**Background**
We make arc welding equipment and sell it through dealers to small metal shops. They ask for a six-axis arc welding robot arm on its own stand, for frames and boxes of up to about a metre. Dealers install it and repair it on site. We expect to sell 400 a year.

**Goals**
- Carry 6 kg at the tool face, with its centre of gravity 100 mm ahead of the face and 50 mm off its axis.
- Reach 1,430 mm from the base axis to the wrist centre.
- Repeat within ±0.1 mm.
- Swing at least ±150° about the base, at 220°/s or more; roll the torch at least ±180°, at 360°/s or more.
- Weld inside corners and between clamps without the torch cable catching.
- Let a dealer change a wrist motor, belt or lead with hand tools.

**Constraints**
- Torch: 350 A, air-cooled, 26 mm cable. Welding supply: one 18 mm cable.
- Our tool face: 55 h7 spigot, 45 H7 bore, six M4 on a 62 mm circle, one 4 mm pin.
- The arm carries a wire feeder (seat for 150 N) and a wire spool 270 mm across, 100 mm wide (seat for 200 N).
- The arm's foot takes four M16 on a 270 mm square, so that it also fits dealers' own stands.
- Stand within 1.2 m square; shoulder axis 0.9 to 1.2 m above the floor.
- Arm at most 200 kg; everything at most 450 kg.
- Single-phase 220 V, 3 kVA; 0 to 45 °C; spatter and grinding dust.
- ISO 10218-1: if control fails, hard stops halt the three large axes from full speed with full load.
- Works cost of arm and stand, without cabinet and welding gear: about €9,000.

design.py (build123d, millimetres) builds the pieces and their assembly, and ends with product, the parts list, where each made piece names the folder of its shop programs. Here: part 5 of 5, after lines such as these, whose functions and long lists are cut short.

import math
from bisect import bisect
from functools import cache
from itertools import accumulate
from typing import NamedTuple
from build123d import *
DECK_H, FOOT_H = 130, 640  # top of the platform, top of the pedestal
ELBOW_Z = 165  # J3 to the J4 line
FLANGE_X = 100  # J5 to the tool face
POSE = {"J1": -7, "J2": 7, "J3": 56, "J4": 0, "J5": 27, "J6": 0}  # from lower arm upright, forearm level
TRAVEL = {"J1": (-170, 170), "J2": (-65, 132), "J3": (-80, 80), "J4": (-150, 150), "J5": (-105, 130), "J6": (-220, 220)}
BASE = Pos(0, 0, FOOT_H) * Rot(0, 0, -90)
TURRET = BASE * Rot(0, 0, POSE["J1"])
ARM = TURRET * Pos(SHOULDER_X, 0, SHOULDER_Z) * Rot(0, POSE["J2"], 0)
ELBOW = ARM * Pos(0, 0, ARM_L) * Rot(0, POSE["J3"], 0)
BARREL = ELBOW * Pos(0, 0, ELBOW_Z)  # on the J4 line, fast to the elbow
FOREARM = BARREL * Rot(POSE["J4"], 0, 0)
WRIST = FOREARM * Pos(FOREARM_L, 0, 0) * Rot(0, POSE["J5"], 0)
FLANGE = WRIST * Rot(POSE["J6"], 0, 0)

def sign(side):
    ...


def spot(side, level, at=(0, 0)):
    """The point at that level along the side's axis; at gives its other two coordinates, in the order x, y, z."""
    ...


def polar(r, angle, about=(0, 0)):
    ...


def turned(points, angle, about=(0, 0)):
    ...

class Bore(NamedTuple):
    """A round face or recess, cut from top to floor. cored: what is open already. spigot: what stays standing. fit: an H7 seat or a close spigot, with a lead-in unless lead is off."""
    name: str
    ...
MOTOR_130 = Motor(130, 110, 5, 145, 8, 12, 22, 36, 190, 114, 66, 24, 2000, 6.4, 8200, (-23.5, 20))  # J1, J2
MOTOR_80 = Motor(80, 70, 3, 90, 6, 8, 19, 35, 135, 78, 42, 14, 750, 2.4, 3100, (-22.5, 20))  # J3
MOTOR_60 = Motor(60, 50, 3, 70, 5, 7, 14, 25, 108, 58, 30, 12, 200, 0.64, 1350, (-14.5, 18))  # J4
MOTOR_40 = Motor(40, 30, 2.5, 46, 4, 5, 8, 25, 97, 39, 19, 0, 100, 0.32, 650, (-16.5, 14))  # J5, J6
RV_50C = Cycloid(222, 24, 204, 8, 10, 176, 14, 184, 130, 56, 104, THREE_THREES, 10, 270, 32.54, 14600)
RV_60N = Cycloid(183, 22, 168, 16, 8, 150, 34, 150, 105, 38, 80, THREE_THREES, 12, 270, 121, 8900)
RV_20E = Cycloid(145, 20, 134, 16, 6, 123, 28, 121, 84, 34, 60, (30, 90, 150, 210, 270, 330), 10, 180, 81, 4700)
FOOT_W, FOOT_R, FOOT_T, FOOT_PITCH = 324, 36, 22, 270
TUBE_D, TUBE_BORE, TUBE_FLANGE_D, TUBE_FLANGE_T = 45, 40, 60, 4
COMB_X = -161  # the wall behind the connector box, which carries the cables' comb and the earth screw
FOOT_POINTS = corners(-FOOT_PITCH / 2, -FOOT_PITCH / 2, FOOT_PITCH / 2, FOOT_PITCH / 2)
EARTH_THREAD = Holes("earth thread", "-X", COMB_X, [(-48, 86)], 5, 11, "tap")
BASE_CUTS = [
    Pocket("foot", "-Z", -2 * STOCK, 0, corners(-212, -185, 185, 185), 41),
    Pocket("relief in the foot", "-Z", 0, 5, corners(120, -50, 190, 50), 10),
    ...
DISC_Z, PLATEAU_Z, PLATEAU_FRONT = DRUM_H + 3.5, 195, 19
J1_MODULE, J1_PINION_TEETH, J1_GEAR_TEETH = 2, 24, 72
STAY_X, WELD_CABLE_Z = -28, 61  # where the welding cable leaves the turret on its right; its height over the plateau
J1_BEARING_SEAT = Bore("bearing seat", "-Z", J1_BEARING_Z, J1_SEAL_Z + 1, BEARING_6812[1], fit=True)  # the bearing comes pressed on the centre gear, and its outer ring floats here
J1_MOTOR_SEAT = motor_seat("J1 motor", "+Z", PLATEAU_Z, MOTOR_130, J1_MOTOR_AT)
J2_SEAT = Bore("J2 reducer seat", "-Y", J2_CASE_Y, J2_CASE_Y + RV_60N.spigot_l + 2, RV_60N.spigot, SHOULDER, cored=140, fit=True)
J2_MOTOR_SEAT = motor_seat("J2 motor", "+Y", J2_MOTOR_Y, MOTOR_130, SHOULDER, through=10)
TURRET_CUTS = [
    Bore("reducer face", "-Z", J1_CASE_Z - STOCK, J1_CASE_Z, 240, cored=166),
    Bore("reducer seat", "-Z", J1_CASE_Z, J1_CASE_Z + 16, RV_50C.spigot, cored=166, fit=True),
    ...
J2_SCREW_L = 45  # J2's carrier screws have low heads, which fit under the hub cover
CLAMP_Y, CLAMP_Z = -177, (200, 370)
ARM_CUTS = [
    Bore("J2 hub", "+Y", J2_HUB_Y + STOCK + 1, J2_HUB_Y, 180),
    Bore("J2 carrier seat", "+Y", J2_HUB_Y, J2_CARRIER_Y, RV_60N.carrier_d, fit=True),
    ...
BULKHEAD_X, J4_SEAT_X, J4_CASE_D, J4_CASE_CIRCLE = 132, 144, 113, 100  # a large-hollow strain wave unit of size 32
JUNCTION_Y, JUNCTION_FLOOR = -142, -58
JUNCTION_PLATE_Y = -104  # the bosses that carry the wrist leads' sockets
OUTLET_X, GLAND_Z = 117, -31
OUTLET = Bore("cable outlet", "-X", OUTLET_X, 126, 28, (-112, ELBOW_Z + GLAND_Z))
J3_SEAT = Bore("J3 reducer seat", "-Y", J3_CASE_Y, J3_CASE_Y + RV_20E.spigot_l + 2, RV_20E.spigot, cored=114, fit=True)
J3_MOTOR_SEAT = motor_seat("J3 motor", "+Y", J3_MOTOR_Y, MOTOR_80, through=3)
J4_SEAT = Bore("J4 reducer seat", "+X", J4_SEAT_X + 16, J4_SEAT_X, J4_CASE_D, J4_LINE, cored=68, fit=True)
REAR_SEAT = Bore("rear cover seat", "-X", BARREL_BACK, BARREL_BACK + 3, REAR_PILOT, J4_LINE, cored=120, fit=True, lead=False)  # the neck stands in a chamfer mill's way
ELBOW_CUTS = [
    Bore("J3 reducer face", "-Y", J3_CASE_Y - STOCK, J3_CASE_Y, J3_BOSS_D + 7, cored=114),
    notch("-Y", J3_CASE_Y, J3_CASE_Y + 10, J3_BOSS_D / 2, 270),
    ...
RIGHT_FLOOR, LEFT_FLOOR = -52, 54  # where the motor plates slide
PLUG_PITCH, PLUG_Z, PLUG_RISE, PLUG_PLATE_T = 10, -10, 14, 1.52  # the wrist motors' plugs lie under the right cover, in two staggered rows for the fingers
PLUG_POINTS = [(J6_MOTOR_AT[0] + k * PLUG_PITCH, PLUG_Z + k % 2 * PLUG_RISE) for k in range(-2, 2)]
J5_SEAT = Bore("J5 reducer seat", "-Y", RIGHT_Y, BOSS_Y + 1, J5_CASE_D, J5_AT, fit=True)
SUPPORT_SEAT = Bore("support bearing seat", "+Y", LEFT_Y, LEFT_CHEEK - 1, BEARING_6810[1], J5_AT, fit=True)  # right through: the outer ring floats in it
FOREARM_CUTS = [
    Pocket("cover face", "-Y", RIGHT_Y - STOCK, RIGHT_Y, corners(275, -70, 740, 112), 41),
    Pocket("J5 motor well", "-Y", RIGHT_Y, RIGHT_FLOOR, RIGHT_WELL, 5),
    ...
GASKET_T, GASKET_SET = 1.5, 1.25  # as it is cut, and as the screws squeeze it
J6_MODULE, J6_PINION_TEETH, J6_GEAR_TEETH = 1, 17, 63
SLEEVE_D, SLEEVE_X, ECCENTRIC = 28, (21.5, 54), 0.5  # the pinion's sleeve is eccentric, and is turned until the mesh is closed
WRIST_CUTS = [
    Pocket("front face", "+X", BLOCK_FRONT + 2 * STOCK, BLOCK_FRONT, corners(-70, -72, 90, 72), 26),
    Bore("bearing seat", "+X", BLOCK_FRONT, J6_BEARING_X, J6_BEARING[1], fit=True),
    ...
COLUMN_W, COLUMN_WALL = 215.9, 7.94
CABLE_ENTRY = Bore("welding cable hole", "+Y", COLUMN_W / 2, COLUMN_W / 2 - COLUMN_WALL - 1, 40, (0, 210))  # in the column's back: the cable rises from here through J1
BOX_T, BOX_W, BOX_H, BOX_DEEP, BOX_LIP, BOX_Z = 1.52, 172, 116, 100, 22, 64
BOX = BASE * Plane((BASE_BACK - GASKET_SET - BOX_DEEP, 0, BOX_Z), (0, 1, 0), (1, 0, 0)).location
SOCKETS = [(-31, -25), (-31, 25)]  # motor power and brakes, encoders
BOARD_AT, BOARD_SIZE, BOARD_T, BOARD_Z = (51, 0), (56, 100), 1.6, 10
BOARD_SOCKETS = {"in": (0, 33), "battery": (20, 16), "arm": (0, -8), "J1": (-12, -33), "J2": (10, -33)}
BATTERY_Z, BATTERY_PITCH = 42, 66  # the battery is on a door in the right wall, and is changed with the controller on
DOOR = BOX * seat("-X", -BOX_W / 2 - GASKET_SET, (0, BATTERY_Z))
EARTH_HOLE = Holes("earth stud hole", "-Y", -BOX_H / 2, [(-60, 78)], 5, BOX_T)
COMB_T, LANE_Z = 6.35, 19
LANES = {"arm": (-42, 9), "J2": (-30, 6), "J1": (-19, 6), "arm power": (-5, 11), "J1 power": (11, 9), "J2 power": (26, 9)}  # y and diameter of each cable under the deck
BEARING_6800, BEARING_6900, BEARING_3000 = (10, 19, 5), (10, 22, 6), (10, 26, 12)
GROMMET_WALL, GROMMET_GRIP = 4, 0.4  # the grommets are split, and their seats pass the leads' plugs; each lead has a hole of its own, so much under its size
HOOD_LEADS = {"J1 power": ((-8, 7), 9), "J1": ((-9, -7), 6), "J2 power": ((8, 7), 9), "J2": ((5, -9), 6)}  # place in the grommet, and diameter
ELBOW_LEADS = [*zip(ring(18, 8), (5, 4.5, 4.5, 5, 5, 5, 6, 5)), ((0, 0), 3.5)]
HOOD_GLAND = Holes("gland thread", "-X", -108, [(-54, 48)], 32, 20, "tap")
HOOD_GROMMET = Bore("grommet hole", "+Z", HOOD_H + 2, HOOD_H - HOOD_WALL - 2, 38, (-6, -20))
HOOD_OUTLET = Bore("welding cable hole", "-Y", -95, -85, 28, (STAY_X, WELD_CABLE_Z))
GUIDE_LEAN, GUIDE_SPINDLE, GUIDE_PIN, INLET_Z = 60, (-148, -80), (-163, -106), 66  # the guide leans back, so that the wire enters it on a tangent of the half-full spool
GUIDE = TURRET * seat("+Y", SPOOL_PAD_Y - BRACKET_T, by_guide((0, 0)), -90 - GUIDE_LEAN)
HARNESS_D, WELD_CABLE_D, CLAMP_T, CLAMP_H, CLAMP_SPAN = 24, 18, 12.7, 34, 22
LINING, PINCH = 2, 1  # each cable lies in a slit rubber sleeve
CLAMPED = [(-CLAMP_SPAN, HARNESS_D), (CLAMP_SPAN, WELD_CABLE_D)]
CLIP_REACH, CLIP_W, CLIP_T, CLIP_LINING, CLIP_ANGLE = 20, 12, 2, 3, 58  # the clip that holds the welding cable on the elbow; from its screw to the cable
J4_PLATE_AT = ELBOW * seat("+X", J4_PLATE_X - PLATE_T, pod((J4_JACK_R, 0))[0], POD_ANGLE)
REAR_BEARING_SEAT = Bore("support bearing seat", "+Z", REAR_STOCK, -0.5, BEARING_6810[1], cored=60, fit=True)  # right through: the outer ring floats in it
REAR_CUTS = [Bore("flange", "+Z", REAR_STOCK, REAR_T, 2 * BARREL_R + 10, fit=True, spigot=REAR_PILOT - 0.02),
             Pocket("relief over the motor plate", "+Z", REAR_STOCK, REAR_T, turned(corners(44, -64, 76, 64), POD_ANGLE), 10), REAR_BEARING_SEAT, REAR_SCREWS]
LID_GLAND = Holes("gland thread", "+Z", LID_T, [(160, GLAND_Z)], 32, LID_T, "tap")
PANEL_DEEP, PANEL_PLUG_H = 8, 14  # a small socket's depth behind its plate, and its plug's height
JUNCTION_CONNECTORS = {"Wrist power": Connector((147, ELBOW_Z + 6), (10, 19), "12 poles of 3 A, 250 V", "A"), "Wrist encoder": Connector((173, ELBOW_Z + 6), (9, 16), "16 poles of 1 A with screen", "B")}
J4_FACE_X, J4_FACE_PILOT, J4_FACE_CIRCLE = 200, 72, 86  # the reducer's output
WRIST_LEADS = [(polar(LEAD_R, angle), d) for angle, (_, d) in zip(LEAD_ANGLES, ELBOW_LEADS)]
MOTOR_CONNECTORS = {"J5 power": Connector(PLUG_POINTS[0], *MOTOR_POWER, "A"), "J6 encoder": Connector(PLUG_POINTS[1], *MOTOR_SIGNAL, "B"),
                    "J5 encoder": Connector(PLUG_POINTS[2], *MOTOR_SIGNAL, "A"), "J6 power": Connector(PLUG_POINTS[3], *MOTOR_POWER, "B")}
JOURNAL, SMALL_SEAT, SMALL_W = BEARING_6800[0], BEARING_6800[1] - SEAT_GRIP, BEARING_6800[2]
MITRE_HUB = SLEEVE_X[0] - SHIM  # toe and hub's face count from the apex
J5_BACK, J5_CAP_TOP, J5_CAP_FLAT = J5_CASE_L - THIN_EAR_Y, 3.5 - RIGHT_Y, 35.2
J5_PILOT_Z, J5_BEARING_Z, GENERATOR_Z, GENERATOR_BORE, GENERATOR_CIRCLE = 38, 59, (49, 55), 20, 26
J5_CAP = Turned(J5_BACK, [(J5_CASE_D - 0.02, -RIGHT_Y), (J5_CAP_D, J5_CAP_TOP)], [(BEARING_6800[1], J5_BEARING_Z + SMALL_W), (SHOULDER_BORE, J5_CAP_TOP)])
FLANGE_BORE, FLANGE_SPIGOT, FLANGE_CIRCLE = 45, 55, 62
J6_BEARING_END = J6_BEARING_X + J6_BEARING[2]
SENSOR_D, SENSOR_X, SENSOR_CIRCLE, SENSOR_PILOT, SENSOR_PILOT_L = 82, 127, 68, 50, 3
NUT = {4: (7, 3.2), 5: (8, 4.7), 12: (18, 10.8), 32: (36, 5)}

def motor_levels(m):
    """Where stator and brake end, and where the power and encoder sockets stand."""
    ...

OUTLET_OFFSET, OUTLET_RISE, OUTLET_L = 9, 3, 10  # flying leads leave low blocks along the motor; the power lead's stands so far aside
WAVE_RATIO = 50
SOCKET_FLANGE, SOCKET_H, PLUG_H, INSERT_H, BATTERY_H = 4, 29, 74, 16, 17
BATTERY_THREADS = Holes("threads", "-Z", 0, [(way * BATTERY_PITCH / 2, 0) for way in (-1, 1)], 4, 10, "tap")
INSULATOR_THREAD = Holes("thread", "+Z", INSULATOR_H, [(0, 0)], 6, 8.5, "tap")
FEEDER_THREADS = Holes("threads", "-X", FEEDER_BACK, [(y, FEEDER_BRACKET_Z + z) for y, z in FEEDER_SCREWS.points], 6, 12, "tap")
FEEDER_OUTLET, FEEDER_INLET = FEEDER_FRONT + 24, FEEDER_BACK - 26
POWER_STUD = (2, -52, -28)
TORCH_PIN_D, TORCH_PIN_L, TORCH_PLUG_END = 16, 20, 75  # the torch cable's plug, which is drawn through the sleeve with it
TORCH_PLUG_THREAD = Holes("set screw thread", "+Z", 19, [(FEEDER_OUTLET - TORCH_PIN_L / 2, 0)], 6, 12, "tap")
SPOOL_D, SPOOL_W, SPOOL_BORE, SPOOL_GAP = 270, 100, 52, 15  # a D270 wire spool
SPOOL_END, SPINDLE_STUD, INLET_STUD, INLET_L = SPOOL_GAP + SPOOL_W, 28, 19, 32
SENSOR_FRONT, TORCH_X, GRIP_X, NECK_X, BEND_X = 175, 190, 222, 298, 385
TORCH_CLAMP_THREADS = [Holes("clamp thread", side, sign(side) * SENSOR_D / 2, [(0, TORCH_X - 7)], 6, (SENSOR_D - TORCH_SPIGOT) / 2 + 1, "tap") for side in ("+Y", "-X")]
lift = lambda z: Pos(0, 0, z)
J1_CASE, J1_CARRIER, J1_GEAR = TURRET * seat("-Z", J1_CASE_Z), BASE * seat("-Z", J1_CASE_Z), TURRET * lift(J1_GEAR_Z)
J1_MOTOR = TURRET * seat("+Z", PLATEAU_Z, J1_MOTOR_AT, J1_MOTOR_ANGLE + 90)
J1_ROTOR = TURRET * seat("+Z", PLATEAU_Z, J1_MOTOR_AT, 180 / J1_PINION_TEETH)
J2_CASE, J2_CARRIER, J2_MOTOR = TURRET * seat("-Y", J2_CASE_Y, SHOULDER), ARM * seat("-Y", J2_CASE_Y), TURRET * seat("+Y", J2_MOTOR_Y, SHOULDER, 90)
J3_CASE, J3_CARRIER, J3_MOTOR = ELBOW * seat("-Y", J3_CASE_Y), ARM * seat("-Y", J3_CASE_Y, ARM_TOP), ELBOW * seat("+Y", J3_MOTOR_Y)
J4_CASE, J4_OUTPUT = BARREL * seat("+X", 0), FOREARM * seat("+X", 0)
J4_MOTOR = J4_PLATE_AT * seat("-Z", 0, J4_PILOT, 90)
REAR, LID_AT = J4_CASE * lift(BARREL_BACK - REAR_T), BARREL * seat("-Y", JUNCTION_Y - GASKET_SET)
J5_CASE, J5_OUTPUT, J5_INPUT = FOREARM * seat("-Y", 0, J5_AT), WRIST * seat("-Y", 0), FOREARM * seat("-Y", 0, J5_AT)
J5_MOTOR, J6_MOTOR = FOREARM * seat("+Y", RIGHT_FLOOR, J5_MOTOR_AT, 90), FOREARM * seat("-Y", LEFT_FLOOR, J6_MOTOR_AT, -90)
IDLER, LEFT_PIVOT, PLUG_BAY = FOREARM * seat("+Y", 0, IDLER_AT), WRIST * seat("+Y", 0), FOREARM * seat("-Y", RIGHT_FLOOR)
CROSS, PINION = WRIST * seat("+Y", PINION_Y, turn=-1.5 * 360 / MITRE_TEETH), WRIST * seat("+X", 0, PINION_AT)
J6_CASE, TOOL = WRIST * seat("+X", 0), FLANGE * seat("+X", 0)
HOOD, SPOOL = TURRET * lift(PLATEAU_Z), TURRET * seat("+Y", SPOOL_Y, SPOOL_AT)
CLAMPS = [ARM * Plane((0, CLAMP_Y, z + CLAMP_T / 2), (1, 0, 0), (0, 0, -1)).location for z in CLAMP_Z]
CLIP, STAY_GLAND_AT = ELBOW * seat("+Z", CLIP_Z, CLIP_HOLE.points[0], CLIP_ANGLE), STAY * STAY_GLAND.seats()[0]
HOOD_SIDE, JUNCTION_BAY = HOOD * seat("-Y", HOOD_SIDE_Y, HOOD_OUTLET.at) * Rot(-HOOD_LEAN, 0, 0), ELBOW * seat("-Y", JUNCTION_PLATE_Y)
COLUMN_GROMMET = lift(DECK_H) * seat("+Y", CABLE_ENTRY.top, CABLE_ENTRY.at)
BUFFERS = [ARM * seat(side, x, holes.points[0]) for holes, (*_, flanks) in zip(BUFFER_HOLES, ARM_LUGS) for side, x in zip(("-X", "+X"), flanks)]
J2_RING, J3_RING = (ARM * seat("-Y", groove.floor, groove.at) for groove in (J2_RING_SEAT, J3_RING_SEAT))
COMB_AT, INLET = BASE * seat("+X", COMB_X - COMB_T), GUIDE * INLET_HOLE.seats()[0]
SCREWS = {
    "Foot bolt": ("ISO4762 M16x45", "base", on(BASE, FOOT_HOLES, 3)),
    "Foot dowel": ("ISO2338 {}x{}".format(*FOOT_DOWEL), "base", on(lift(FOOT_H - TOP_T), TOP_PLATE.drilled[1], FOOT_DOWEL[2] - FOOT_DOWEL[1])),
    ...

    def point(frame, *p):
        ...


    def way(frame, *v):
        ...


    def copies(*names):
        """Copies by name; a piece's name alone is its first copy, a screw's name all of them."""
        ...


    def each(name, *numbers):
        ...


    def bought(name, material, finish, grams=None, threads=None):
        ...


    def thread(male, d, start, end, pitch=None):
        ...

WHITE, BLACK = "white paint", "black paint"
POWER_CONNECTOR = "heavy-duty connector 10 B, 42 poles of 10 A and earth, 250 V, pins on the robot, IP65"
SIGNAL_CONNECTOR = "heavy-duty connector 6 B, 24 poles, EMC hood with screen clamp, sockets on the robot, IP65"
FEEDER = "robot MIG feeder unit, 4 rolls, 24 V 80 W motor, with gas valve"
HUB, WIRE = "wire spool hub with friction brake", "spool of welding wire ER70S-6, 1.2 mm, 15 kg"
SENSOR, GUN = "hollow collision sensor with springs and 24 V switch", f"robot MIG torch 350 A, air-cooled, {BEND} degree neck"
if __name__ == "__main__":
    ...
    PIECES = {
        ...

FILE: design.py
        "Power socket": bought(POWER_CONNECTOR, "aluminium", "grey paint", 210), "Power plug": bought(POWER_CONNECTOR, "aluminium", "grey paint", 260),
        "Encoder socket": bought(SIGNAL_CONNECTOR, "aluminium", "aluminium", 170), "Encoder plug": bought(SIGNAL_CONNECTOR, "aluminium", "aluminium", 210),
        "Encoder battery": bought("encoder backup battery, lithium primary cells 3.6 V 5 Ah, in a holder", "ABS", "black plastic", 60, BATTERY_THREADS.threads),
        "Conduit gland": bought("conduit gland M32 x 1.5", "PA6", "black plastic", 30, thread(True, 32, 0, -10)),
        **{name: bought(f"split strain relief grommet {hole.d} x {wall:.0f}, for {leads}", "rubber NBR", "black rubber") for name, hole, wall, leads in (
            ("Grommet", HOOD_GROMMET, GROMMET_WALL, f"{len(HOOD_LEADS)} leads"), ("Junction grommet", OUTLET, GROMMET_WALL, f"{len(ELBOW_LEADS)} leads"),
            ("Welding cable grommet", HOOD_OUTLET, GROMMET_WALL, f"a cable of {WELD_CABLE_D}"), ("Column grommet", CABLE_ENTRY, COLUMN_WALL, f"a cable of {WELD_CABLE_D}"))},
        "Welding cable gland": bought(f"split cable gland M32 x 1.5, long thread, for a cable of {WELD_CABLE_D}", "PA6", "black plastic", 32, thread(True, 32, 0, -14)),
        "Gland nut": bought("gland lock nut M32 x 1.5", "PA6", "black plastic", 4, thread(False, 32, 0, NUT[32][1])),
        "Cable clip": bought(f"rubber-lined clip DIN 3016, {WELD_CABLE_D} x {CLIP_W}, for M5", "steel", "black rubber", 12),
        **{name: bought(f"miniature panel connector, {c.poles}, coding {c.code}, latched", "PA6", "black plastic") for prefix, c in {**MOTOR_CONNECTORS, **JUNCTION_CONNECTORS}.items() for name in (f"{prefix} socket", f"{prefix} plug")},
        "Insulator": bought("standoff insulator M6, 20 high", "bakelite", "black plastic", 16, thread(True, 6, 0, -10) + INSULATOR_THREAD.threads),
        "Wire feeder": bought(FEEDER, "aluminium", "aluminium", 1900, FEEDER_THREADS.threads), "Feeder motor": bought(FEEDER, "steel", BLACK, 1900),
        "Gas valve box": bought(FEEDER, "ABS", "grey plastic", 450), "Torch socket": bought(FEEDER, "brass", "brass", 250, TORCH_PLUG_THREAD.threads),
        "Torch plug": bought("power pin of the torch cable, 350 A, with gas way and two control contacts", "brass", "black plastic", 110),
        "Spool spindle": bought(HUB, "steel", "zinc steel", 400, thread(True, 12, -2, -SPINDLE_STUD)),
        "Spool hub": bought(HUB, "PA6", "black plastic", 200, thread(True, 48, SPOOL_END + 12, SPOOL_END - 2, 3)),
        "Hub nut": bought("spool hub nut M48 x 3", "PA6", "black plastic", 25, thread(False, 48, SPOOL_END, SPOOL_END + 11, 3)),
        "Spool": bought(WIRE, "PS", "clear", 650), "Welding wire": bought(WIRE, "steel", "copper", 15000),
        "Conduit fitting": bought("insulating wire inlet M12, with conduit coupling", "PA6-GF30", "black plastic", None, thread(True, 12, -2, -INLET_STUD)),
        "Collision sensor": bought(SENSOR, "aluminium", BLACK, 480), "Sensor plate": bought(SENSOR, "aluminium", "aluminium", 140, [t for holes in TORCH_CLAMP_THREADS for t in holes.threads]),
        "Torch body": bought(GUN, "aluminium", "aluminium", 330), "Torch cone": bought(GUN, "PA6-GF30", "black plastic", 190),
        "Torch neck": bought(GUN, "copper", BLACK, 170), "Gas nozzle": bought(GUN, "copper", "nickel", 110),
        **{name: {"bought": standard, "finish": "zinc steel" if name == "Foot bolt" else "blackened steel" if "M" in standard else "steel"} for name, (standard, _, _) in SCREWS.items()},
    }
    PIECES["J2 carrier screw"].update(material="steel", threads=thread(True, RV_60N.carrier_screw, 0, -J2_SCREW_L))

    still = lambda prefix, k=1: [f"{prefix} motor {part}-{k}" for part in ("stator", "brake", "encoder")]
    inner, outer = (lambda prefix, *k: each(f"{prefix} bearing inner ring", *k)), (lambda prefix, *k: each(f"{prefix} bearing outer ring", *k))
    clamps = lambda *k: [*each("Cable clamp", *k), *each("Harness lining", *k), *each("Welding cable lining", *k)]
    connectors = lambda names: [f"{name} {half}" for name in names for half in ("socket", "plug")]
    BODIES = {
        "base": ["Base"],
        "turret": ["Turret", "J1 reducer case", "J1 O-ring", *each("Main motor O-ring", 1, 2), "Centre bearing outer ring", "Tube seal", *still("Main"), *still("Main", 2), "Turret hood", "Conduit gland", "Grommet",
                   "Welding cable grommet", "Cable bracket", "Welding cable gland", "Gland nut", "Spool bracket", "Wire guide", "Conduit fitting", "Fitting nut", "Spool spindle", "Spindle nut", "J2 reducer case", "J2 O-ring"],
        "J1 input": ["J1 reducer input", "Centre gear", "Centre bearing inner ring"],
        "J1 rotor": ["Main motor rotor", "Main motor key", "J1 pinion", "Pinion washer"],
        "spool": ["Spool hub", "Hub nut", "Spool", "Welding wire"],
        "lower arm": ["Lower arm", "J2 reducer carrier", "J3 reducer carrier", "Eye bolt", *each("Arm buffer", 1, 2, 3, 4), *clamps(1, 2),
                      *each("Carrier O-ring", 1, 2), "Bolt ring", "J3 bolt ring", "Shoulder hub cover", "Elbow hub cover"],
        "J2 rotor": ["Main motor rotor-2", "Main motor key-2", "J2 reducer input"],
        "elbow": ["Elbow housing", "J3 reducer case", "J3 O-ring", "J3 motor O-ring", *still("J3"), *still("J4"), "Junction lid", "Lid gasket", "Conduit gland-2", "Junction grommet", "J4 circular spline",
                  "J4 motor plate", "Tension lock nut", *each("J4 motor washer", 1, 2, 3, 4), "J4 belt", "Rear cover", *outer("Support", 2), "Junction plate", *connectors(JUNCTION_CONNECTORS), "Cable clip",
                  *each("Insulator", 1, 2, 3, 4), "Feeder bracket", "Wire feeder", "Feeder motor", "Gas valve box", "Torch socket", "Torch plug"],
        "J3 rotor": ["J3 motor rotor", "J3 motor key", "J3 reducer input"],
        "J4 input": ["J4 wave generator", "J4 pulley"],
        "J4 rotor": ["J4 motor rotor", "J4 motor key", "Pulley 30"],
        "forearm": ["Forearm", "J4 flexspline", "J4 hollow shaft", *inner("Support", 2), "Lead comb", "Guide sleeve", "Guide bush", "Right cover", "Left cover", *each("Cover gasket", 1, 2),
                    "Plug plate", *connectors(MOTOR_CONNECTORS), *each("Wrist motor plate", 1, 2), *still("Wrist"), *still("Wrist", 2),
                    "J5 belt", "J5 circular spline", "J5 cap", "Idler seat", "J6 first belt", "J6 second belt", *outer("Shaft", 1, 2, 3), *outer("Support", 1)],
        "J5 input": ["J5 wave generator", "J5 input shaft", *inner("Shaft", 3), *inner("Pilot", 1), "J5 input key", "Pulley 22"],
        "J5 rotor": ["Wrist motor rotor", "Wrist motor key", "Pulley 14"],
        "wrist": ["Wrist body", "J5 flexspline", *outer("Pilot", 1), "Trunnion", *inner("Support", 1), *outer("Cross", 1), "Pinion sleeve", *outer("Pinion", 1, 2), "Ear cap", "Gear room cap", "Wrist liner",
                  "Flange bearing outer ring", "Bearing retainer", "Flange seal"],
        "J6 rotor": ["Wrist motor rotor-2", "Wrist motor key-2", "Pulley 14-2"],
        "J6 idler": ["Idler shaft", "Idler spacer", "Idler hub key", "Idler end key", "Idler pulley", "Pulley 18", *inner("Shaft", 1, 2)],
        "J6 cross shaft": ["Cross shaft", "Cross shaft key", "Pulley 40", "Mitre gear", "Mitre key", "Mitre shim", "Mitre washer", *inner("Cross", 1)],
        "J6 pinion": ["Pinion shaft", "Pinion spacer", "Mitre gear-2", "Mitre key-2", "Mitre shim-2", "Mitre washer-2", *inner("Pinion", 1, 2)],
        "flange": ["Tool flange", "J6 gear", "Liner O-ring", "Flange bearing inner ring", "Torch adapter", "Collision sensor", "Sensor plate", "Torch body", "Torch cone", "Torch neck", "Gas nozzle"],
    }

    def joins(kind, first, *others):
        return [[*copies(first), other, kind] for other in copies(*others)]

    def hinge(name, parent, moves, frame, axis, at=None, **words):
        travel = {"range": [limit - POSE[name] for limit in TRAVEL[name]]} if name in TRAVEL else {}
        return {"name": name, "type": "hinge", "on": parent, "moves": moves, "at": point(at or frame), "axis": way(frame, *axis), **travel, **words}

    def couple(follows, drive, follower, driver, **words):
        return {"follows": follows, "drive": drive, "between": copies(follower, driver), **words}

    def drive(joint, prefix, k, rated, peak, speed, **words):
        return {"joint": joint, "by": [f"{prefix} motor stator-{k}", f"{prefix} motor rotor-{k}"], "rated": rated, "peak": peak, "speed": speed, "brake": True, **words}

    def put(names, frame=None, travel=0, *axis, **words):
        """These copies come in along the frame's z, or the axis given; a negative travel comes from the other side."""
        names = [names] if isinstance(names, str) else names
        names = names if names[0][0] == "@" else copies(*names)
        return {"put": names, **({"from": [c * (1 if travel > 0 else -1) for c in way(frame, *axis)], "travel": abs(travel)} if frame else {}), **words}

    def moves(frame, *steps):
        return [[round(math.hypot(*step) * c, 3) for c in way(frame, *step)] for step in steps]

    def drive_in(name):
        standard, _, places = SCREWS[name]
        return put(name, places[0], int(standard.split()[1].split("x")[1]) + 35)

    def group(name, *steps):
        return {"group": name, "steps": list(steps)}

    def whole(prefix, k=1):
        return [*still(prefix, k), f"{prefix} motor rotor-{k}"]

    def seats(features, *groups, datum=None):
        """A casting's seats are held to H7, and in place within 0.1. groups: (a closer band, its seats), for those that are finished in line or carry a pair of gears.
        datum: the seat that the others are measured from, with the face round it."""
        place = lambda f: {} if f == datum else {"position": next((group[0] for group in groups if f in group), 0.1)}
        middle = lambda f: f.floor + 2 * sign(f.side)
        datums = {"datums": [list(spot(datum.side, level, polar(datum.d / 2 + out, 0, datum.at))) for level, out in ((datum.top, 5), (middle(datum), 0))]} if datum else {}
        return {"general": "ISO 2768-mK", **datums, "features": [{"at": list(spot(f.side, middle(f), f.at)), "d": f.d, "size": "H7", **place(f), "ra": 1.6}
                                                                 for f in features if isinstance(f, Bore) and f.fit and not f.spigot]}

    X, Y, Z, WORLD = (1, 0, 0), (0, 1, 0), (0, 0, 1), Location()
    reducer = lambda joint: [f"{joint} reducer {part}" for part in ("case", "carrier")]
    wave = lambda joint: [f"{joint} {part}" for part in ("circular spline", "flexspline", "wave generator")]
    pair = lambda prefix, k=1: [f"{prefix} bearing {part} ring-{k}" for part in ("inner", "outer")]
    # The leads come with their plugs on. They are drawn in before comb, guide sleeve, split grommets, box, hood, lid and covers go on; the steps hold no cables
    ORDER = [
        group("stand", put("Deck"), put(each("Platform foot", 1, 2, 3, 4), WORLD, -130), *(put(f"Platform rail-{k}", WORLD, -130) for k in range(1, 5)),
              put(each("Platform beam", 1, 2), WORLD, -130), put(each("Cross beam", 1, 2, 3), WORLD, -130),
              put(each("Anchor pad", 1, 2, 3, 4), WORLD, -20), put("Pedestal column", WORLD, 40), put("Pedestal plate", WORLD, 40), drive_in("Foot dowel"), put(each("Anchor cap", 1, 2, 3, 4), WORLD, 15),
              put("Column grommet", COLUMN_GROMMET, 15)),
        put("@stand"),
        group("centre gear", put("Centre gear"), put(pair("Centre"), BASE, 15)),
        group("J1 reducer", put([*reducer("J1"), "J1 reducer input"]), put("J1 O-ring", in_place="opened"), put("Tube O-ring", BASE, -10), drive_in("J1 dowel"),
              put("@centre gear", BASE, 20), drive_in("Centre gear screw")),
        group("turret", put("Turret"), put("Tube seal", BASE, -80), put("@J1 reducer", BASE, -70), drive_in("J1 case screw"),
              drive_in("J1 inlet plug"), drive_in("J1 outlet plug"), drive_in("J2 inlet plug")),
        group("base", put("Base"), put("Base stop pin", BASE, 120), put("Stop buffer", BASE, 70), put("Cable tube", BASE, 100), put("@turret", BASE, 150), drive_in("J1 carrier screw")),
        put("@base", BASE, 30), *(put(f"Foot washer-{k}", path=[[0, 0, 10], [round(90 * c, 3) for c in way(BASE, *p, 0)]]) for k, p in enumerate(FOOT_POINTS, 1)), drive_in("Foot bolt"),
        put("Cable comb", COMB_AT, -40), drive_in("Comb screw"), drive_in("Earth screw"),
        group("connector box", put("Connector box"), put(each("Board standoff", 1, 2, 3, 4), BOX, -15), put("Earth stud", BOX, -16, *Y), put("Earth nut", BOX, 14, *Y),
              put(each("Door nut", 1, 2, 3, 4), BOX, 6, *X),
              *(put(connectors([name]), BOX, -25) for name in ("Power", "Encoder")), drive_in("Socket screw"), put(each("Socket nut", *range(1, 9)), BOX, 20),
              put("Encoder board", BOX, BOX_DEEP), drive_in("Board screw")),
        put("Box gasket", BOX, -20), put("@connector box", BOX, -20), drive_in("Box screw"),
        group("battery door", put("Battery door"), put("Encoder battery", DOOR, -20), drive_in("Battery screw"), put("Door gasket", DOOR, -20)), put("@battery door", DOOR, 25), drive_in("Door screw"),
        group("J1 motor", put(whole("Main")), put("Main motor O-ring", J1_MOTOR, -45), put("Main motor key", J1_ROTOR, 10, *X), put("J1 pinion", BASE, -40), put("Pinion washer", BASE, -15), drive_in("Pinion end screw")),
        put("@J1 motor", BASE, 55), drive_in("J1 motor screw"),
        group("hood", put("Turret hood"), put("Grommet", HOOD, 10), put("Welding cable grommet", HOOD_SIDE, 10), put("Conduit gland", HOOD, -15, *X)), put("@hood", BASE, 20), drive_in("Hood screw"),
        group("cable bracket", put("Cable bracket"), put("Welding cable gland", STAY_GLAND_AT, 18), put("Gland nut", STAY_GLAND_AT, -12)), put("@cable bracket", BASE, 20), drive_in("Cable bracket screw"),
        group("J2 reducer", put(reducer("J2")), put("J2 O-ring", in_place="opened"), put("Carrier O-ring", J2_CASE, 10), drive_in("J2 dowel")), put("@J2 reducer", J2_CASE, 110), drive_in("J2 case screw"),
        group("lower arm", put("Lower arm"), *(put(f"Arm buffer-{k}", place, 15) for k, place in enumerate(BUFFERS, 1)), put("Eye bolt", ARM, 22)),
        put("@lower arm", J2_CASE, 40), put("Bolt ring", J2_RING, 50), drive_in("J2 carrier screw"),
        group("J2 motor", put(whole("Main", 2)), put("Main motor O-ring-2", J2_MOTOR, -45), put("Main motor key-2", J2_MOTOR, 10, *X), put("J2 reducer input", J2_MOTOR, -30), drive_in("J2 draw bolt")),
        put("@J2 motor", J2_MOTOR, 130), drive_in("J2 motor screw"),
        group("J3 reducer", put(reducer("J3")), put("J3 O-ring", in_place="opened"), put("Carrier O-ring-2", J3_CASE, 10), drive_in("J3 dowel")),
        group("elbow", put("Elbow housing"), put("Junction grommet", ELBOW, -20, *X), put("@J3 reducer", J3_CASE, 90), drive_in("J3 case screw"), drive_in("J3 inlet plug")),
        put("@elbow", J3_CASE, -40), put("J3 bolt ring", J3_RING, 50), drive_in("J3 carrier screw"), drive_in("Grease plug"),
        put(["Shoulder hub cover", "Elbow hub cover"], J2_RING, 40), drive_in("Hub cover screw"),
        group("J3 motor", put(whole("J3")), put("J3 motor O-ring", J3_MOTOR, -45), put("J3 motor key", J3_MOTOR, 10, *X), put("J3 reducer input", J3_MOTOR, -30), drive_in("J3 draw bolt")),
        put("@J3 motor", J3_MOTOR, 100), drive_in("J3 motor screw"),
        group("pinion", put("Pinion sleeve"), put(pair("Pinion", 1), PINION, -10), put("Pinion spacer", PINION, 30), put(pair("Pinion", 2), PINION, 10), put("Pinion shaft", PINION, 50),
              put("Mitre shim-2", PINION, -14), put("Mitre key-2", PINION, 15, *X), put("Mitre gear-2", PINION, -14), put("Mitre washer-2", PINION, -8), drive_in("Pinion shaft end screw")),
        group("trunnion", put("Trunnion"), put(pair("Support"), CROSS, -16), put(pair("Cross"), CROSS, -18), put("Cross shaft", CROSS, 32), put("Mitre shim", CROSS, -14),
              put("Mitre key", path=moves(CROSS, (2.5, 0, 0), (0, 0, -20))), put("Mitre gear", CROSS, -14), put("Mitre washer", CROSS, -8), drive_in("Cross shaft end screw")),

        group("flange", put("Tool flange"), put(pair("Flange"), TOOL, -12), put("Liner O-ring", TOOL, -15), put("J6 gear", TOOL, -10), drive_in("J6 gear screw"), drive_in("Flange dowel")),
        group("retainer", put("Bearing retainer"), put("Flange seal", TOOL, 10)),
        group("idler", put("Idler seat"), put(pair("Shaft", 1), IDLER, -10), put("Idler spacer", IDLER, 25), put(pair("Shaft", 2), IDLER, 10), put("Idler shaft", IDLER, -56), put("Idler hub key", IDLER, 10, *X),
              put("Idler pulley", IDLER, 32), drive_in("Idler hub set screw"), put("Idler end key", IDLER, 10, *X), put("Pulley 18", IDLER, 18), drive_in("Idler set screw")),
        *(group(f"{joint} motor", put(whole("Wrist", k)), put(f"Wrist motor plate-{k}", frame, -30), drive_in(f"{joint} motor screw"), put(f"Wrist motor key-{k}", frame, 10, *X),
                put(f"Pulley 14-{k}", frame, -20), drive_in(f"{joint} motor set screw")) for joint, k, frame in (("J5", 1, J5_MOTOR), ("J6", 2, J6_MOTOR))),
        group("J4 reducer", put(wave("J4")), put("J4 hollow shaft", J4_CASE, 115), drive_in("J4 flange screw")),
        group("J5 input shaft", put("J5 input shaft"), put(pair("Pilot"), J5_CASE, -10), put(pair("Shaft", 3), J5_CASE, 25)),
        group("J5 reducer", put(wave("J5")), put("@J5 input shaft", J5_CASE, 30), drive_in("Wave generator screw"), put("J5 cap", J5_CASE, 25), drive_in("J5 case screw")),
        group("plug plate", put("Plug plate"), *(put(connectors([name]), PLUG_BAY, 15) for name in MOTOR_CONNECTORS)),
        group("forearm", put("Forearm"), drive_in("Neck plug"), put("Lead comb", J4_CASE, -20), put("@J4 reducer", J4_CASE, -20), drive_in("J4 output screw"),
              put("Guide bush", J4_CASE, 270), put("Guide sleeve", J4_CASE, -390),
              put("Wrist body", WRIST, 110, *X), put("@J5 reducer", J5_CASE, 45), drive_in("J5 cap screw"), drive_in("J5 output screw"),
              put("Gear room cap", path=moves(WRIST, (0, -20, 0), (0, 0, 80))),
              put("@pinion", PINION, -115), drive_in("Sleeve set screw"), drive_in("J6 inlet plug"), put("Ear cap", PINION, -12), put("@trunnion", CROSS, 40), drive_in("Trunnion screw"),
              put("Wrist liner", TOOL, 40), put("@flange", TOOL, 50), put("@retainer", TOOL, 28), drive_in("Retainer screw"),
              put("@J5 motor", J5_MOTOR, -115), drive_in("J5 plate screw"), put("J5 input key", J5_INPUT, 10, *X), put("J5 belt", J5_CASE, 16), put("Pulley 22", J5_CASE, 16), drive_in("J5 input set screw"),
              put("@J6 motor", J6_MOTOR, -120), drive_in("J6 plate screw"), put("J6 first belt", IDLER, 20), put("@idler", IDLER, 45), drive_in("Idler seat screw"),
              put("Cross shaft key", CROSS, 10, *X), put("J6 second belt", IDLER, 18), put("Pulley 40", IDLER, 18), drive_in("Cross shaft set screw"),
              put("@plug plate", PLUG_BAY, 25), drive_in("Plug plate screw")),
        put("@forearm", J4_CASE, 140), drive_in("J4 case screw"), put("J4 pulley", J4_CASE, -65), drive_in("J4 pulley screw"), put("J4 belt", J4_CASE, -45),
        group("J4 motor", put(whole("J4")), put("J4 motor plate", J4_MOTOR, -30), put(each("J4 motor washer", 1, 2, 3, 4), J4_MOTOR, 110), drive_in("J4 motor screw"),
              put("J4 motor key", J4_MOTOR, 10, *X), put("Pulley 30", J4_MOTOR, -30), drive_in("J4 set screw")),
        put("@J4 motor", J4_MOTOR, 35), drive_in("J4 plate screw"), put("Tension lock nut", J4_PLATE_AT, 10, *X), drive_in("Tension screw"),
        put(pair("Support", 2), J4_CASE, -28), put("Rear cover", REAR, -32), drive_in("Rear cover screw"),
        group("junction plate", put("Junction plate"), *(put(connectors([name]), JUNCTION_BAY, 15) for name in JUNCTION_CONNECTORS)), put("@junction plate", JUNCTION_BAY, 55), drive_in("Junction plate screw"),
        group("lid", put("Junction lid"), put("Conduit gland-2", LID_AT, 15)),
        put("Lid gasket", LID_AT, 15), put("@lid", LID_AT, 25), drive_in("Lid screw"),
        put("Cover gasket", J5_CASE, 25), put("Right cover", J5_CASE, 25), drive_in("Right cover screw"), put("Cover gasket-2", IDLER, 25), put("Left cover", IDLER, 25), drive_in("Left cover screw"),
        *(group(f"clamp {k}", put(clamps(k)[0]), put(clamps(k)[1:], place, -30, *Y)) for k, place in enumerate(CLAMPS, 1)),
        *(put(f"@clamp {k}", place, 30, *Y) for k, place in enumerate(CLAMPS, 1)), drive_in("Arm clamp screw"), put("Cable clip", CLIP, 15), drive_in("Clip screw"),
        put(each("Insulator", 1, 2, 3, 4), ELBOW, 15), put("Feeder bracket", ELBOW, 15), drive_in("Insulator screw"),
        group("feeder", put(["Wire feeder", "Feeder motor", "Gas valve box", "Torch socket"]), put("Torch plug", J4_CASE, 25), drive_in("Torch plug screw")), put("@feeder", ELBOW, 60), drive_in("Feeder screw"),
        group("spool holder", put("Spool bracket"), put("Wire guide", SPOOL, -90), drive_in("Guide screw"), put("Conduit fitting", INLET, 25), put("Fitting nut", INLET, -20),
              put(["Spool spindle", "Spool hub"], SPOOL, 34), put("Spindle nut", SPOOL, -20)),
        put("@spool holder", SPOOL, 30), drive_in("Spool bracket screw"), put(["Spool", "Welding wire"], SPOOL, 120), put("Hub nut", SPOOL, 18),
        put("Torch adapter", TOOL, 12), drive_in("Adapter screw"), drive_in("Sensor dowel"), put(["Collision sensor", "Sensor plate"], TOOL, 12), drive_in("Sensor screw"), drive_in("Torch dowel"),
        put(["Torch body", "Torch cone", "Torch neck", "Gas nozzle"], TOOL, 20), *(put(f"Torch clamp screw-{k}", place, 50) for k, place in enumerate(SCREWS["Torch clamp screw"][2], 1)),
    ]

    def cable(d, finish, *runs, bend=3.4):
        """Runs of (body, frame, corners). The corners are rounded to so many diameters, or as far as the legs allow."""
        spots = [(owner, Vector(point(frame, *p))) for owner, frame, *points in runs for p in points]
        legs = [b - a for (_, a), (_, b) in zip(spots, spots[1:])]
        wants = [0, *(bend * d * math.tan(math.radians(u.get_angle(v)) / 2) + 1e-6 for u, v in zip(legs, legs[1:])), 0]
        fits = [min(leg.length / (a + b + 1e-9), 1) for leg, a, b in zip(legs, wants, wants[1:])]
        through = [(*spots[0], legs[0])]
        for (owner, corner), u, v, want, *fit in zip(spots[1:], legs, legs[1:], wants[1:], fits, fits[1:]):
            through += [(owner, corner + leg.normalized() * (side * want * min(fit)), leg) for side, leg in ((-1, u), (1, v))]
        through.append((*spots[-1], legs[-1]))
        kept = [b for a, b in zip([None, *through], through) if not a or (b[1] - a[1]).length > 1]
        return {"d": d, "finish": finish, "through": [[owner, [round(c, 2) for c in p], [round(c, 4) for c in leg.normalized()]] for owner, p, leg in kept]}

    def into_socket(m, signal, run):
        """The last two corners of a lead, in its motor's frame."""
        return [(m.body / 2 + m.plug + out, 0, motor_levels(m)[2 + signal]) for out in (run, 0)]

    def through_j1(start, name):
        """From its terminal in an arch across the connector box, which is slack enough to draw the box 110 off its gasket; then through the comb, under the deck and up the cable tube."""
        (lane, _), (depth, top, level, at) = LANES[name], J1_LEADS[name]
        arch = [(*start[:2], depth), (start[0], top, depth), (lane, top, depth), (lane, LANE_Z - BOX_Z, depth)]
        return ("base", BOX, start, *arch), ("base", BASE, (-115, lane, LANE_Z), (-65, at[1], level), (*at, level), (*at, 70)), ("turret", TURRET, (*at, 200))

    def junction_lead(k):
        """Where one of the harness's nine leads comes in through the lid, and where it leaves by the grommet."""
        (u, v), _ = ELBOW_LEADS[k]
        return LID_GLAND.points[0][0] + u, OUTLET.at[0] + u, GLAND_Z + v

    def out_of_junction(k):
        x, y, z = junction_lead(k)
        return "elbow", BARREL, (x, JUNCTION_Y, z), (x, y, z), (96, y, z)

    def junction_socket(k):
        """The socket of wrist lead k, and its x and z on it."""
        c = JUNCTION_CONNECTORS["Wrist encoder" if k in (1, 2) else "Wrist power"]
        return c, c.at[0] + (2.5 if k < 2 else -2.5), c.at[1] - ELBOW_Z

    def to_junction_socket(k):
        (x0, _, z0), (_, x, z), behind = junction_lead(k), junction_socket(k), JUNCTION_PLATE_Y + PANEL_DEEP
        return cable(WRIST_LEADS[k][1], BLACK_CABLE, ("elbow", BARREL, (x0, JUNCTION_Y, z0), (x0, behind + 16, z0 - 4), (x, behind + 16, z), (x, behind, z)))

    def to_plug_bay(k):
        """From its plug in the junction box through J4, outside the torch cable's sleeve, and through the comb to a socket's back."""
        ((y, z), d), (x, socket_z), (_, y0, z0), (c, x0, plug_z) = WRIST_LEADS[k], PLUG_POINTS[-1 - k], junction_lead(k), junction_socket(k)
        lane = PLUG_Z + 6 * (len(WRIST_LEADS) - 1 - k)
        return cable(d, BLACK_CABLE, ("elbow", BARREL, (x0, JUNCTION_PLATE_Y - 10, plug_z - c.size[1] / 2), (x0, y0, z0), (58, y0, z0), (58, -55, z), (58, y, z), (90, y, z)),
                     ("forearm", FOREARM, (250, y, z), (290, -23, lane), (x, -23, lane), (x, RIGHT_FLOOR + PANEL_DEEP, socket_z)))

    def flying_lead(d, frame, signal, name, turn_y=None):
        """From a wrist motor's outlet out through the plug window, and down to its plug."""
        start = (FOREARM.inverse() * frame * Pos(MOTOR_40.body / 2 + OUTLET_RISE, 0 if signal else OUTLET_OFFSET, motor_levels(MOTOR_40)[2 + signal])).position
        c = MOTOR_CONNECTORS[name]
        x, y, z = c.at[0], RIGHT_FLOOR - 12, 18 if turn_y else start.Z
        across = [(start.X, turn_y, start.Z), (start.X - 24, turn_y, z), (x, turn_y, z)] if turn_y else []
        return cable(d, BLACK_CABLE, ("forearm", FOREARM, (start.X, start.Y - OUTLET_L / 2, start.Z), *across, (x, y, z), (x, y, c.at[1] + c.size[1] / 2)), bend=3.1)

    def board_socket(name):
        return (*turned([BOARD_SOCKETS[name]], 0, BOARD_AT)[0], BOARD_Z + BOARD_T)

    BLACK_CABLE, POWER, SIGNAL = "black rubber", (*SOCKETS[0], INSERT_H), (*SOCKETS[1], INSERT_H)
    pole = lambda at, offset: (at[0] + offset, *at[1:])
    in_gland = lambda x, dy=0, dz=0: (x, HOOD_GLAND.points[0][0] + dy, PLATEAU_Z + HOOD_GLAND.points[0][1] + dz)
    grommet_at = lambda name: turned([HOOD_LEADS[name][0]], 0, HOOD_GROMMET.at)[0]
    HARNESS_Y, WELD_Y = (CLAMP_Y - d / 2 - LINING + PINCH / 2 for _, d in CLAMPED)
    WELD_AT, WELD_Z, ENTRY_Z = (10.8, 0), PLATEAU_Z + WELD_CABLE_Z, DECK_H + CABLE_ENTRY.at[1] - FOOT_H  # the welding cable's place in the cable tube, and where it leaves and enters
    J1_LEADS = {"arm power": (50, 42, 12, (-5, -2)), "J1 power": (62, 42, 25, (-10, 10.5)), "J2 power": (73, 42, 11, (3, 14.5)),  # depth and top of each arch in the box; height under the deck; place in the cable tube
                "arm": (84, 47, 11, (2, -14.5)), "J1": (94, 14, 28, (-15.5, -4)), "J2": (94, 26, 24, (-11, -12))}
    in_tube = lambda name, z: (*J1_LEADS[name][-1], z)
    on_clip = lambda along: (-CLIP_REACH, along, WELD_CABLE_D / 2 + CLIP_LINING)
    # The cabinet (220 V single phase, 3 kVA) holds the six drives, the brake relays, the safety relay and the stop buttons, which cut the drives and let the brakes fall.
    # Rails, all from the cabinet:
    #   motor phases, 220 V: drives 1 and 2, 10 A (30 at peak); drive 3, 4 A (12); drive 4, 1.5 A (4.5); drives 5 and 6, 0.9 A (2.7); lower connector, two poles a phase for 1 and 2.
    #   Earth: from that connector to a stud in the box, a screw in the base, and each motor's frame.
    #   24 V, 3.5 A: six brakes, a relay each, on a pair in each motor's power lead; lower connector.
    #   5 V, 0.9 A: six encoders, each on a shielded RS-485 pair to its drive; upper connector, through the encoder board.
    #   Screens: each has a pole of its own in every plug. The board joins them to its four standoffs, and so to the earthed box; the upper connector's hood clamps the trunk's.
    #   3.6 V, 0.3 mA: from the backup battery through a fuse and a diode on the encoder board to the encoders' turn counters.
    #   24 V, 20 mA: the collision switch, to a safety input; upper connector, encoder board, harness, torch socket, and two cores of the torch cable.
    #   From the welding source: 350 A, gas, and 24 V, 4 A for feeder motor and gas valve, all in one coaxial welding cable; then through the torch cable to the contact tip.
    #   That cable rises through pedestal and J1, and twists over the 0.7 m between the column's grommet and the turret's gland
    #   Feeder, wire and torch are live at up to 80 V; the insulators, the plastic spool and inlet, and the torch's own insulator keep that off the robot.
    # J1 and J2 have leads of their own. J3 to J6 run as two trunks to the hood, on in the harness, and fan out in the elbow's junction box, where the wrist's leads are plugged in.
    CABLES = [
        cable(18, BLACK_CABLE, ("base", BOX, (*SOCKETS[0], -SOCKET_H - PLUG_H)), ("base", BASE, (-480, -31, 39), (-560, -31, -260), (-550, -31, -480), (-420, -31, -631), (-560, 200, -631)), bend=12),
        cable(14, BLACK_CABLE, ("base", BOX, (*SOCKETS[1], -SOCKET_H - PLUG_H)), ("base", BASE, (-510, -31, 89), (-585, -31, -240), (-580, -31, -490), (-480, -31, -633), (-610, 190, -633)), bend=12),
        cable(3.5, "green plastic", ("base", BOX, pole(POWER, 28), (-3, -25, 28), (-30, -44, 32), (EARTH_HOLE.points[0][0], -44, 48), *((EARTH_HOLE.points[0][0], y, EARTH_HOLE.points[0][1]) for y in (-32, -46)))),
        cable(3.5, "green plastic", ("base", BOX, pole(POWER, 20), (-11, -25, 34), (-62, 30, 34), (-76, 50, 64), (-76, -30, 84), (-76, -10, 102), (-48, 22, 102)), ("base", BASE, (COMB_X - 5, *EARTH_THREAD.points[0]))),
        cable(8, BLACK_CABLE, ("base", BOX, pole(SIGNAL, 10), (SOCKETS[1][0] + 10, SOCKETS[1][1], 40), (*board_socket("in")[:2], 40), board_socket("in"))),
        *(cable(1.6, colour, ("base", BOX, (BATTERY_H - GASKET_SET - BOX_W / 2, y, BATTERY_Z - 14), (-50, y, BATTERY_Z - 16 + x), (-45, 51, 26 + x), (76 + x, 51, 36 + x),
                              (*pole(board_socket("battery"), x)[:2], 60), pole(board_socket("battery"), x)))  # slack to draw the door out
          for colour, x, y in (("red plastic", -1.25, -8), ("black plastic", 1.25, 8))),
        cable(9, BLACK_CABLE, *through_j1(pole(POWER, -13), "J1 power"), ("turret", TURRET, in_tube("J1 power", 228), (*grommet_at("J1 power"), 264), (*grommet_at("J1 power"), 345), (-90, -12, 345), (-150, -55, 325)),
              ("turret", J1_MOTOR, *into_socket(MOTOR_130, 0, 62))),
        cable(6, BLACK_CABLE, *through_j1(board_socket("J1"), "J1"), ("turret", TURRET, in_tube("J1", 212), (-30, -12, 240), (*grommet_at("J1"), 270), (*grommet_at("J1"), 340), (-70, -32, 369), (-125, -40, 369)),
              ("turret", J1_MOTOR, *into_socket(MOTOR_130, 1, 36))),
        cable(9, BLACK_CABLE, *through_j1(pole(POWER, 0), "J2 power"), ("turret", TURRET, in_tube("J2 power", 230), (*grommet_at("J2 power"), 268), (*grommet_at("J2 power"), 340), (27, 45, 340), (27, 118, 280)),
              ("turret", J2_MOTOR, *into_socket(MOTOR_130, 0, 50))),
        cable(6, BLACK_CABLE, *through_j1(board_socket("J2"), "J2"), ("turret", TURRET, in_tube("J2", 250), (*grommet_at("J2"), 274), (*grommet_at("J2"), 320), (20, -14, 322), (27, 45, 322), (27, 112, 268), (90, 165, 268)),
              ("turret", J2_MOTOR, *into_socket(MOTOR_130, 1, 46))),
        cable(11, BLACK_CABLE, *through_j1(pole(POWER, -27), "arm power"), ("turret", TURRET, in_tube("arm power", 246), in_gland(-66, 4, 3), in_gland(-124, 4, 3))),
        cable(9, BLACK_CABLE, *through_j1(board_socket("arm"), "arm"), ("turret", TURRET, in_tube("arm", 232), in_gland(-52, -4, -6), in_gland(-124, -4, -4))),
        cable(HARNESS_D, "#3b2d2a plastic", ("turret", TURRET, in_gland(-124), in_gland(-288), (-234, -84, 388), (144, -195, 499)),  # its loops take 720 at J2's end, and 470 at J3's
              ("lower arm", ARM, (-CLAMP_SPAN, HARNESS_Y, 165), (-CLAMP_SPAN, HARNESS_Y, CLAMP_Z[0]), (-CLAMP_SPAN, HARNESS_Y, CLAMP_Z[1]), (-CLAMP_SPAN, HARNESS_Y, 397)),
              ("elbow", BARREL, (-25, -192, -258), (155, -320, -97), (160, -246, GLAND_Z), (160, JUNCTION_Y, GLAND_Z)), bend=3.15),
        *(cable(d, BLACK_CABLE, out_of_junction(k), ("elbow", BARREL, (x, OUTLET.at[0], GLAND_Z - 6), (x, -20, -68), (x, 60, -70)), ("elbow", J3_MOTOR, *into_socket(MOTOR_80, signal, x - 53)))
          for d, k, x, signal in ((6, 6, 75, 0), (5, 7, 82, 1))),
        *(cable(5, BLACK_CABLE, out_of_junction(k), ("elbow", BARREL, (x + 16, OUTLET.at[0], GLAND_Z - 4), (x, 0, -70), (x, 40, -78)), ("elbow", J4_MOTOR, *into_socket(MOTOR_60, signal, 19)))
          for k, x, signal in ((5, 52, 0), (4, 40, 1))),
        *(lead(k) for lead in (to_junction_socket, to_plug_bay) for k in range(len(WRIST_LEADS))),
        flying_lead(5, J5_MOTOR, 0, "J5 power", -27), flying_lead(4.5, J5_MOTOR, 1, "J5 encoder", -35), flying_lead(4.5, J6_MOTOR, 1, "J6 encoder"), flying_lead(5, J6_MOTOR, 0, "J6 power"),
        cable(3.5, BLACK_CABLE, out_of_junction(8), ("elbow", BARREL, (40, OUTLET.at[0], GLAND_Z), (40, -75, 0), (40, -19, 0))),
        cable(3.5, BLACK_CABLE, ("flange", FLANGE, (TORCH_X - 12, 0, 15.5), (SENSOR_X + 32, 0, 15.5), (SENSOR_X + 20, 0, TUBE_BORE / 2))),
        cable(26, BLACK_CABLE, ("elbow", BARREL, (TORCH_PLUG_END, 0, 0)), ("forearm", FOREARM, (485, 0, 0), (550, 22, 2), (615, 0, 0)),
              ("wrist", WRIST, (0, 0, 0), (60, 0, 0)), ("flange", FLANGE, (TORCH_X - 12, 0, 0)), bend=5),
        cable(WELD_CABLE_D, BLACK_CABLE, ("base", BASE, (-520, 290, -631), (-380, 100, -631), (-365, -20, -540), (-335, -20, ENTRY_Z), (-170, 0, ENTRY_Z), (WELD_AT[0], 0, ENTRY_Z), (*WELD_AT, -60)),
              ("turret", TURRET, (*WELD_AT, 60), (*WELD_AT, WELD_Z), (STAY_X, -76, WELD_Z), (STAY_X, -240, WELD_Z), (30, -262, 350)),
              ("lower arm", ARM, (CLAMP_SPAN, -225, 50), (CLAMP_SPAN, WELD_Y, 150), (CLAMP_SPAN, WELD_Y, CLAMP_Z[0]), (CLAMP_SPAN, WELD_Y, CLAMP_Z[1]), (CLAMP_SPAN, WELD_Y, 430)),
              ("elbow", BARREL, (228, -330, -125), (255, -262, 45)), ("elbow", CLIP, on_clip(-45), on_clip(45)), ("elbow", BARREL, (*POWER_STUD[:2], 50), POWER_STUD), bend=3.05),
        cable(1.2, "copper", ("turret", GUIDE, (GUIDE_SPINDLE[0] + 38, GUIDE_SPINDLE[1] + SPOOL_D / 2 - 17, INLET_Z)), ("turret", INLET, (0, 0, -INLET_STUD - 4), (0, 0, INLET_L))),
        cable(11, BLACK_CABLE, ("turret", INLET, (0, 0, INLET_L), (0, 0, INLET_L + 130)), ("turret", TURRET, (-310, 90, 780), (-200, -140, 808), (-120, -315, 822)),
              ("elbow", TURRET, (-120, -402, 968), (-120, -190, 1240), (60, -50, 1420)), ("elbow", BARREL, (-300, 0, 0), (FEEDER_INLET, 0, 0)), bend=25),
    ]
    SHOW = [
        {"move": {"J1": -35, "J2": -12, "J3": -25, "J4": -40, "J5": 25, "J6": -60}, "seconds": 1.2},
        {"move": {"J1": -22, "J2": 24, "J3": -28, "J4": -25, "J5": -8, "J6": -90}, "seconds": 1},
        {"move": {"J1": 30, "J2": 24, "J3": -28, "J4": 25, "J5": -8, "J6": 140, "spool": 60}, "seconds": 2.2, "steady": True},
        {"move": {"J1": 60, "J2": -15, "J3": -50, "J4": 60, "J5": 20, "J6": 60}, "seconds": 1.2},
        {"move": {"J1": 0, "J2": 0, "J3": 0, "J4": 0, "J5": 0, "J6": 0}, "seconds": 1.2},
    ]

    product = {
        "name": "Six-axis arc welding robot arm on its pedestal",
        "yearly": 400,
        "pieces": PIECES,
        "bodies": {name: copies(*members, *(screw_name for screw_name, (_, owner, _) in SCREWS.items() if owner == name)) for name, members in BODIES.items()},

        "joins": [  # the stand has MAG fillet welds; the flange bearing's rings are clamped, by the retainer and by the J6 gear
            *joins("weld", "Deck", *each("Platform foot", 1, 2, 3, 4), *each("Platform rail", 1, 2, 3, 4), *each("Platform beam", 1, 2), *each("Cross beam", 1, 2, 3), "Pedestal column"),
            *(join for k in (1, 2) for join in joins("weld", f"Platform beam-{k}", *each("Platform rail", 1, 3), *each("Cross beam", k, k + 1))),
            *joins("weld", "Platform rail-2", "Cross beam-1"), *joins("weld", "Platform rail-4", "Cross beam-3"),
            *joins("weld", "Pedestal plate", "Pedestal column"), *joins("press", "Pedestal column", "Column grommet"),
            *([f"Platform foot-{k}", f"Anchor pad-{k}", "weld"] for k in range(1, 5)), *joins("press", "Deck", *each("Anchor cap", 1, 2, 3, 4)), *joins("press", "Pedestal plate", "Foot dowel"),
            *joins("press", "Connector box", *each("Board standoff", 1, 2, 3, 4), *each("Door nut", 1, 2, 3, 4), "Earth stud"),
            *joins("press", "Base", "Cable tube", "Base stop pin"), *joins("press", "Base stop pin", "Stop buffer"),
            *([f"{joint} reducer carrier-1", f"{joint} dowel-1", "press"] for joint in ("J1", "J2", "J3")),
            *joins("press", "Turret", "Tube seal"), *joins("press", "Centre gear", "Centre bearing inner ring"),
            *joins("press", "Turret hood", "Grommet", "Welding cable grommet"), *joins("press", "Elbow housing", "Junction grommet"),
            *joins("press", "J4 hollow shaft", *inner("Support", 2)), *joins("press", "Forearm", "Lead comb", "Guide bush"), *joins("press", "Guide sleeve", "Lead comb", "Guide bush"),
            *joins("snap", "Plug plate", *connectors(MOTOR_CONNECTORS)[::2]), *joins("snap", "Junction plate", *connectors(JUNCTION_CONNECTORS)[::2]),
            *joins("press", "J5 input shaft", *inner("Shaft", 3), *inner("Pilot", 1)),
            *joins("press", "Idler seat", *outer("Shaft", 1, 2)), *joins("press", "Idler shaft", *inner("Shaft", 1, 2)),
            *joins("press", "Trunnion", *outer("Cross", 1), *inner("Support", 1)), *joins("press", "Cross shaft", *inner("Cross", 1)),
            *joins("press", "Pinion sleeve", *outer("Pinion", 1, 2)), *joins("press", "Pinion shaft", *inner("Pinion", 1, 2)),
            *joins("press", "Wrist body", "Ear cap", "Gear room cap", "Wrist liner"), *joins("press", "Bearing retainer", "Flange seal"),
            *joins("press", "Tool flange", "Flange dowel"), *joins("press", "Torch adapter", "Sensor dowel"), *joins("press", "Sensor plate", "Torch dowel"),
        ],
        "joints": [  # the ranges are the controller's limits; J1 to J3 have buffers just beyond them
            hinge("J1", "base", "turret", BASE, Z, J1_CASE), hinge("J1 input", "turret", "J1 input", BASE, Z, J1_CASE), hinge("J1 rotor", "turret", "J1 rotor", J1_ROTOR, Z),
            hinge("spool", "turret", "spool", SPOOL, Z, holds_by=copies("Spool hub", "Spool spindle")),
            hinge("J2", "turret", "lower arm", ARM, Y, J2_CASE), hinge("J2 rotor", "turret", "J2 rotor", J2_MOTOR, Z),
            hinge("J3", "lower arm", "elbow", ELBOW, Y, J3_CASE), hinge("J3 rotor", "elbow", "J3 rotor", J3_MOTOR, Z),
            hinge("J4", "elbow", "forearm", BARREL, X, J4_CASE * lift(J4_FACE_X - 10)), hinge("J4 input", "elbow", "J4 input", BARREL, X, J4_CASE * lift(J4_SEAT_X)),
            hinge("J4 rotor", "elbow", "J4 rotor", BARREL, X, J4_MOTOR),
            hinge("J5", "forearm", "wrist", WRIST, Y), hinge("J5 input", "forearm", "J5 input", WRIST, Y, J5_CASE * lift(GENERATOR_Z[1])), hinge("J5 rotor", "forearm", "J5 rotor", WRIST, Y, J5_MOTOR),
            hinge("J6", "wrist", "flange", WRIST, X, TOOL * lift(J6_BEARING_END)), hinge("J6 pinion", "wrist", "J6 pinion", WRIST, X, PINION * lift(SLEEVE_X[0])),
            # The cross shaft runs in the wrist's trunnion and its belt on the forearm, so J5 also turns J6 by 17/63; the controller takes that out, and the couples leave it out
            hinge("J6 cross shaft", "wrist", "J6 cross shaft", WRIST, Y, CROSS * lift(MITRE_HUB)), hinge("J6 idler", "forearm", "J6 idler", WRIST, Y, IDLER * lift(LEFT_FLOOR)),
            hinge("J6 rotor", "forearm", "J6 rotor", WRIST, Y, J6_MOTOR),
        ],
        "couples": [
            couple("J1 input", "J1", "J1 reducer input", "J1 reducer carrier", ratio=-RV_50C.ratio, unit=True),
            couple("J1 rotor", "J1 input", "J1 pinion", "Centre gear", ratio=-J1_GEAR_TEETH / J1_PINION_TEETH),
            couple("J2 rotor", "J2", "J2 reducer input", "J2 reducer carrier", ratio=RV_60N.ratio, unit=True),
            couple("J3 rotor", "J3", "J3 reducer input", "J3 reducer carrier", ratio=-RV_20E.ratio, unit=True),
            couple("J4 input", "J4", "J4 wave generator", "J4 flexspline", ratio=-WAVE_RATIO, unit=True),
            couple("J4 rotor", "J4 input", "Pulley 30", "J4 pulley", belt="J4 belt-1"),
            couple("J5 input", "J5", "J5 wave generator", "J5 flexspline", ratio=-WAVE_RATIO, unit=True),
            couple("J5 rotor", "J5 input", "Pulley 14", "Pulley 22", belt="J5 belt-1"),
            couple("J6 pinion", "J6", "Pinion shaft", "J6 gear", ratio=-J6_GEAR_TEETH / J6_PINION_TEETH),
            couple("J6 cross shaft", "J6 pinion", "Mitre gear", "Mitre gear-2", ratio=-1),
            couple("J6 idler", "J6 cross shaft", "Pulley 18", "Pulley 40", belt="J6 second belt-1"),
            couple("J6 rotor", "J6 idler", "Pulley 14-2", "Idler pulley", belt="J6 first belt-1"),
        ],
        "drives": [drive("J1", "Main", 1, 490, 1225, 259), drive("J2", "Main", 2, 600, 1500, 160), drive("J3", "J3", 1, 165, 412, 296),
                   drive("J4", "J4", 1, 39, 92, 294), drive("J5", "Wrist", 1, 17, 39, 294), drive("J6", "Wrist", 2, 7.5, 20, 427, **{"with": "J5"})],
        "tools": [{"on": "Tool flange-1", "at": point(FLANGE, FLANGE_X, 0, 0), "payload_kg": 6}],
        "tolerances": {"Base": seats(BASE_CUTS), "Turret": seats(TURRET_CUTS, (0.03, J2_SEAT, J2_MOTOR_SEAT[1]), (0.06, J1_BEARING_SEAT, J1_MOTOR_SEAT[1])), "Lower arm": seats(ARM_CUTS),
                       "Elbow housing": seats(ELBOW_CUTS, (0.03, J3_MOTOR_SEAT[1]), (0.05, J4_SEAT, REAR_SEAT), datum=J3_SEAT), "Rear cover": seats(REAR_CUTS, (0.03, REAR_BEARING_SEAT)),
                       "Forearm": seats(FOREARM_CUTS, (0.05, J5_SEAT, SUPPORT_SEAT)), "Wrist body": seats(WRIST_CUTS),
                       "J5 cap": {"general": "ISO 2768-mK", "features": [{"at": [0, 0, J5_BACK + 2], "d": J5_CAP.outside[0][0], "size": "h7", "ra": 1.6},
                                                                         {"at": [0, 0, J5_BEARING_Z + SMALL_W / 2], "d": BEARING_6800[1], "size": "H7", "ra": 1.6}]}},
        "cables": CABLES,
        "order": ORDER,
        "show": SHOW,
        # grams: an estimate, of 165 kg for the arm, 185 for the stand and 25 for the welding gear
        "spec": {"grams": 375000, "volts": 220, "watts": 3000, "celsius": [0, 45], "mates": [["Tool flange-1", f"PCD {FLANGE_CIRCLE}"], ["Base-1", f"holes {FOOT_PITCH}"]],
                 "loads": [{"on": "Wire feeder-1", "newtons": 150, "way": [0, 0, -1]}, {"on": "Spool spindle-1", "newtons": 200, "way": [0, 0, -1]}]},  # the seats take 15 and 20 kg
    }
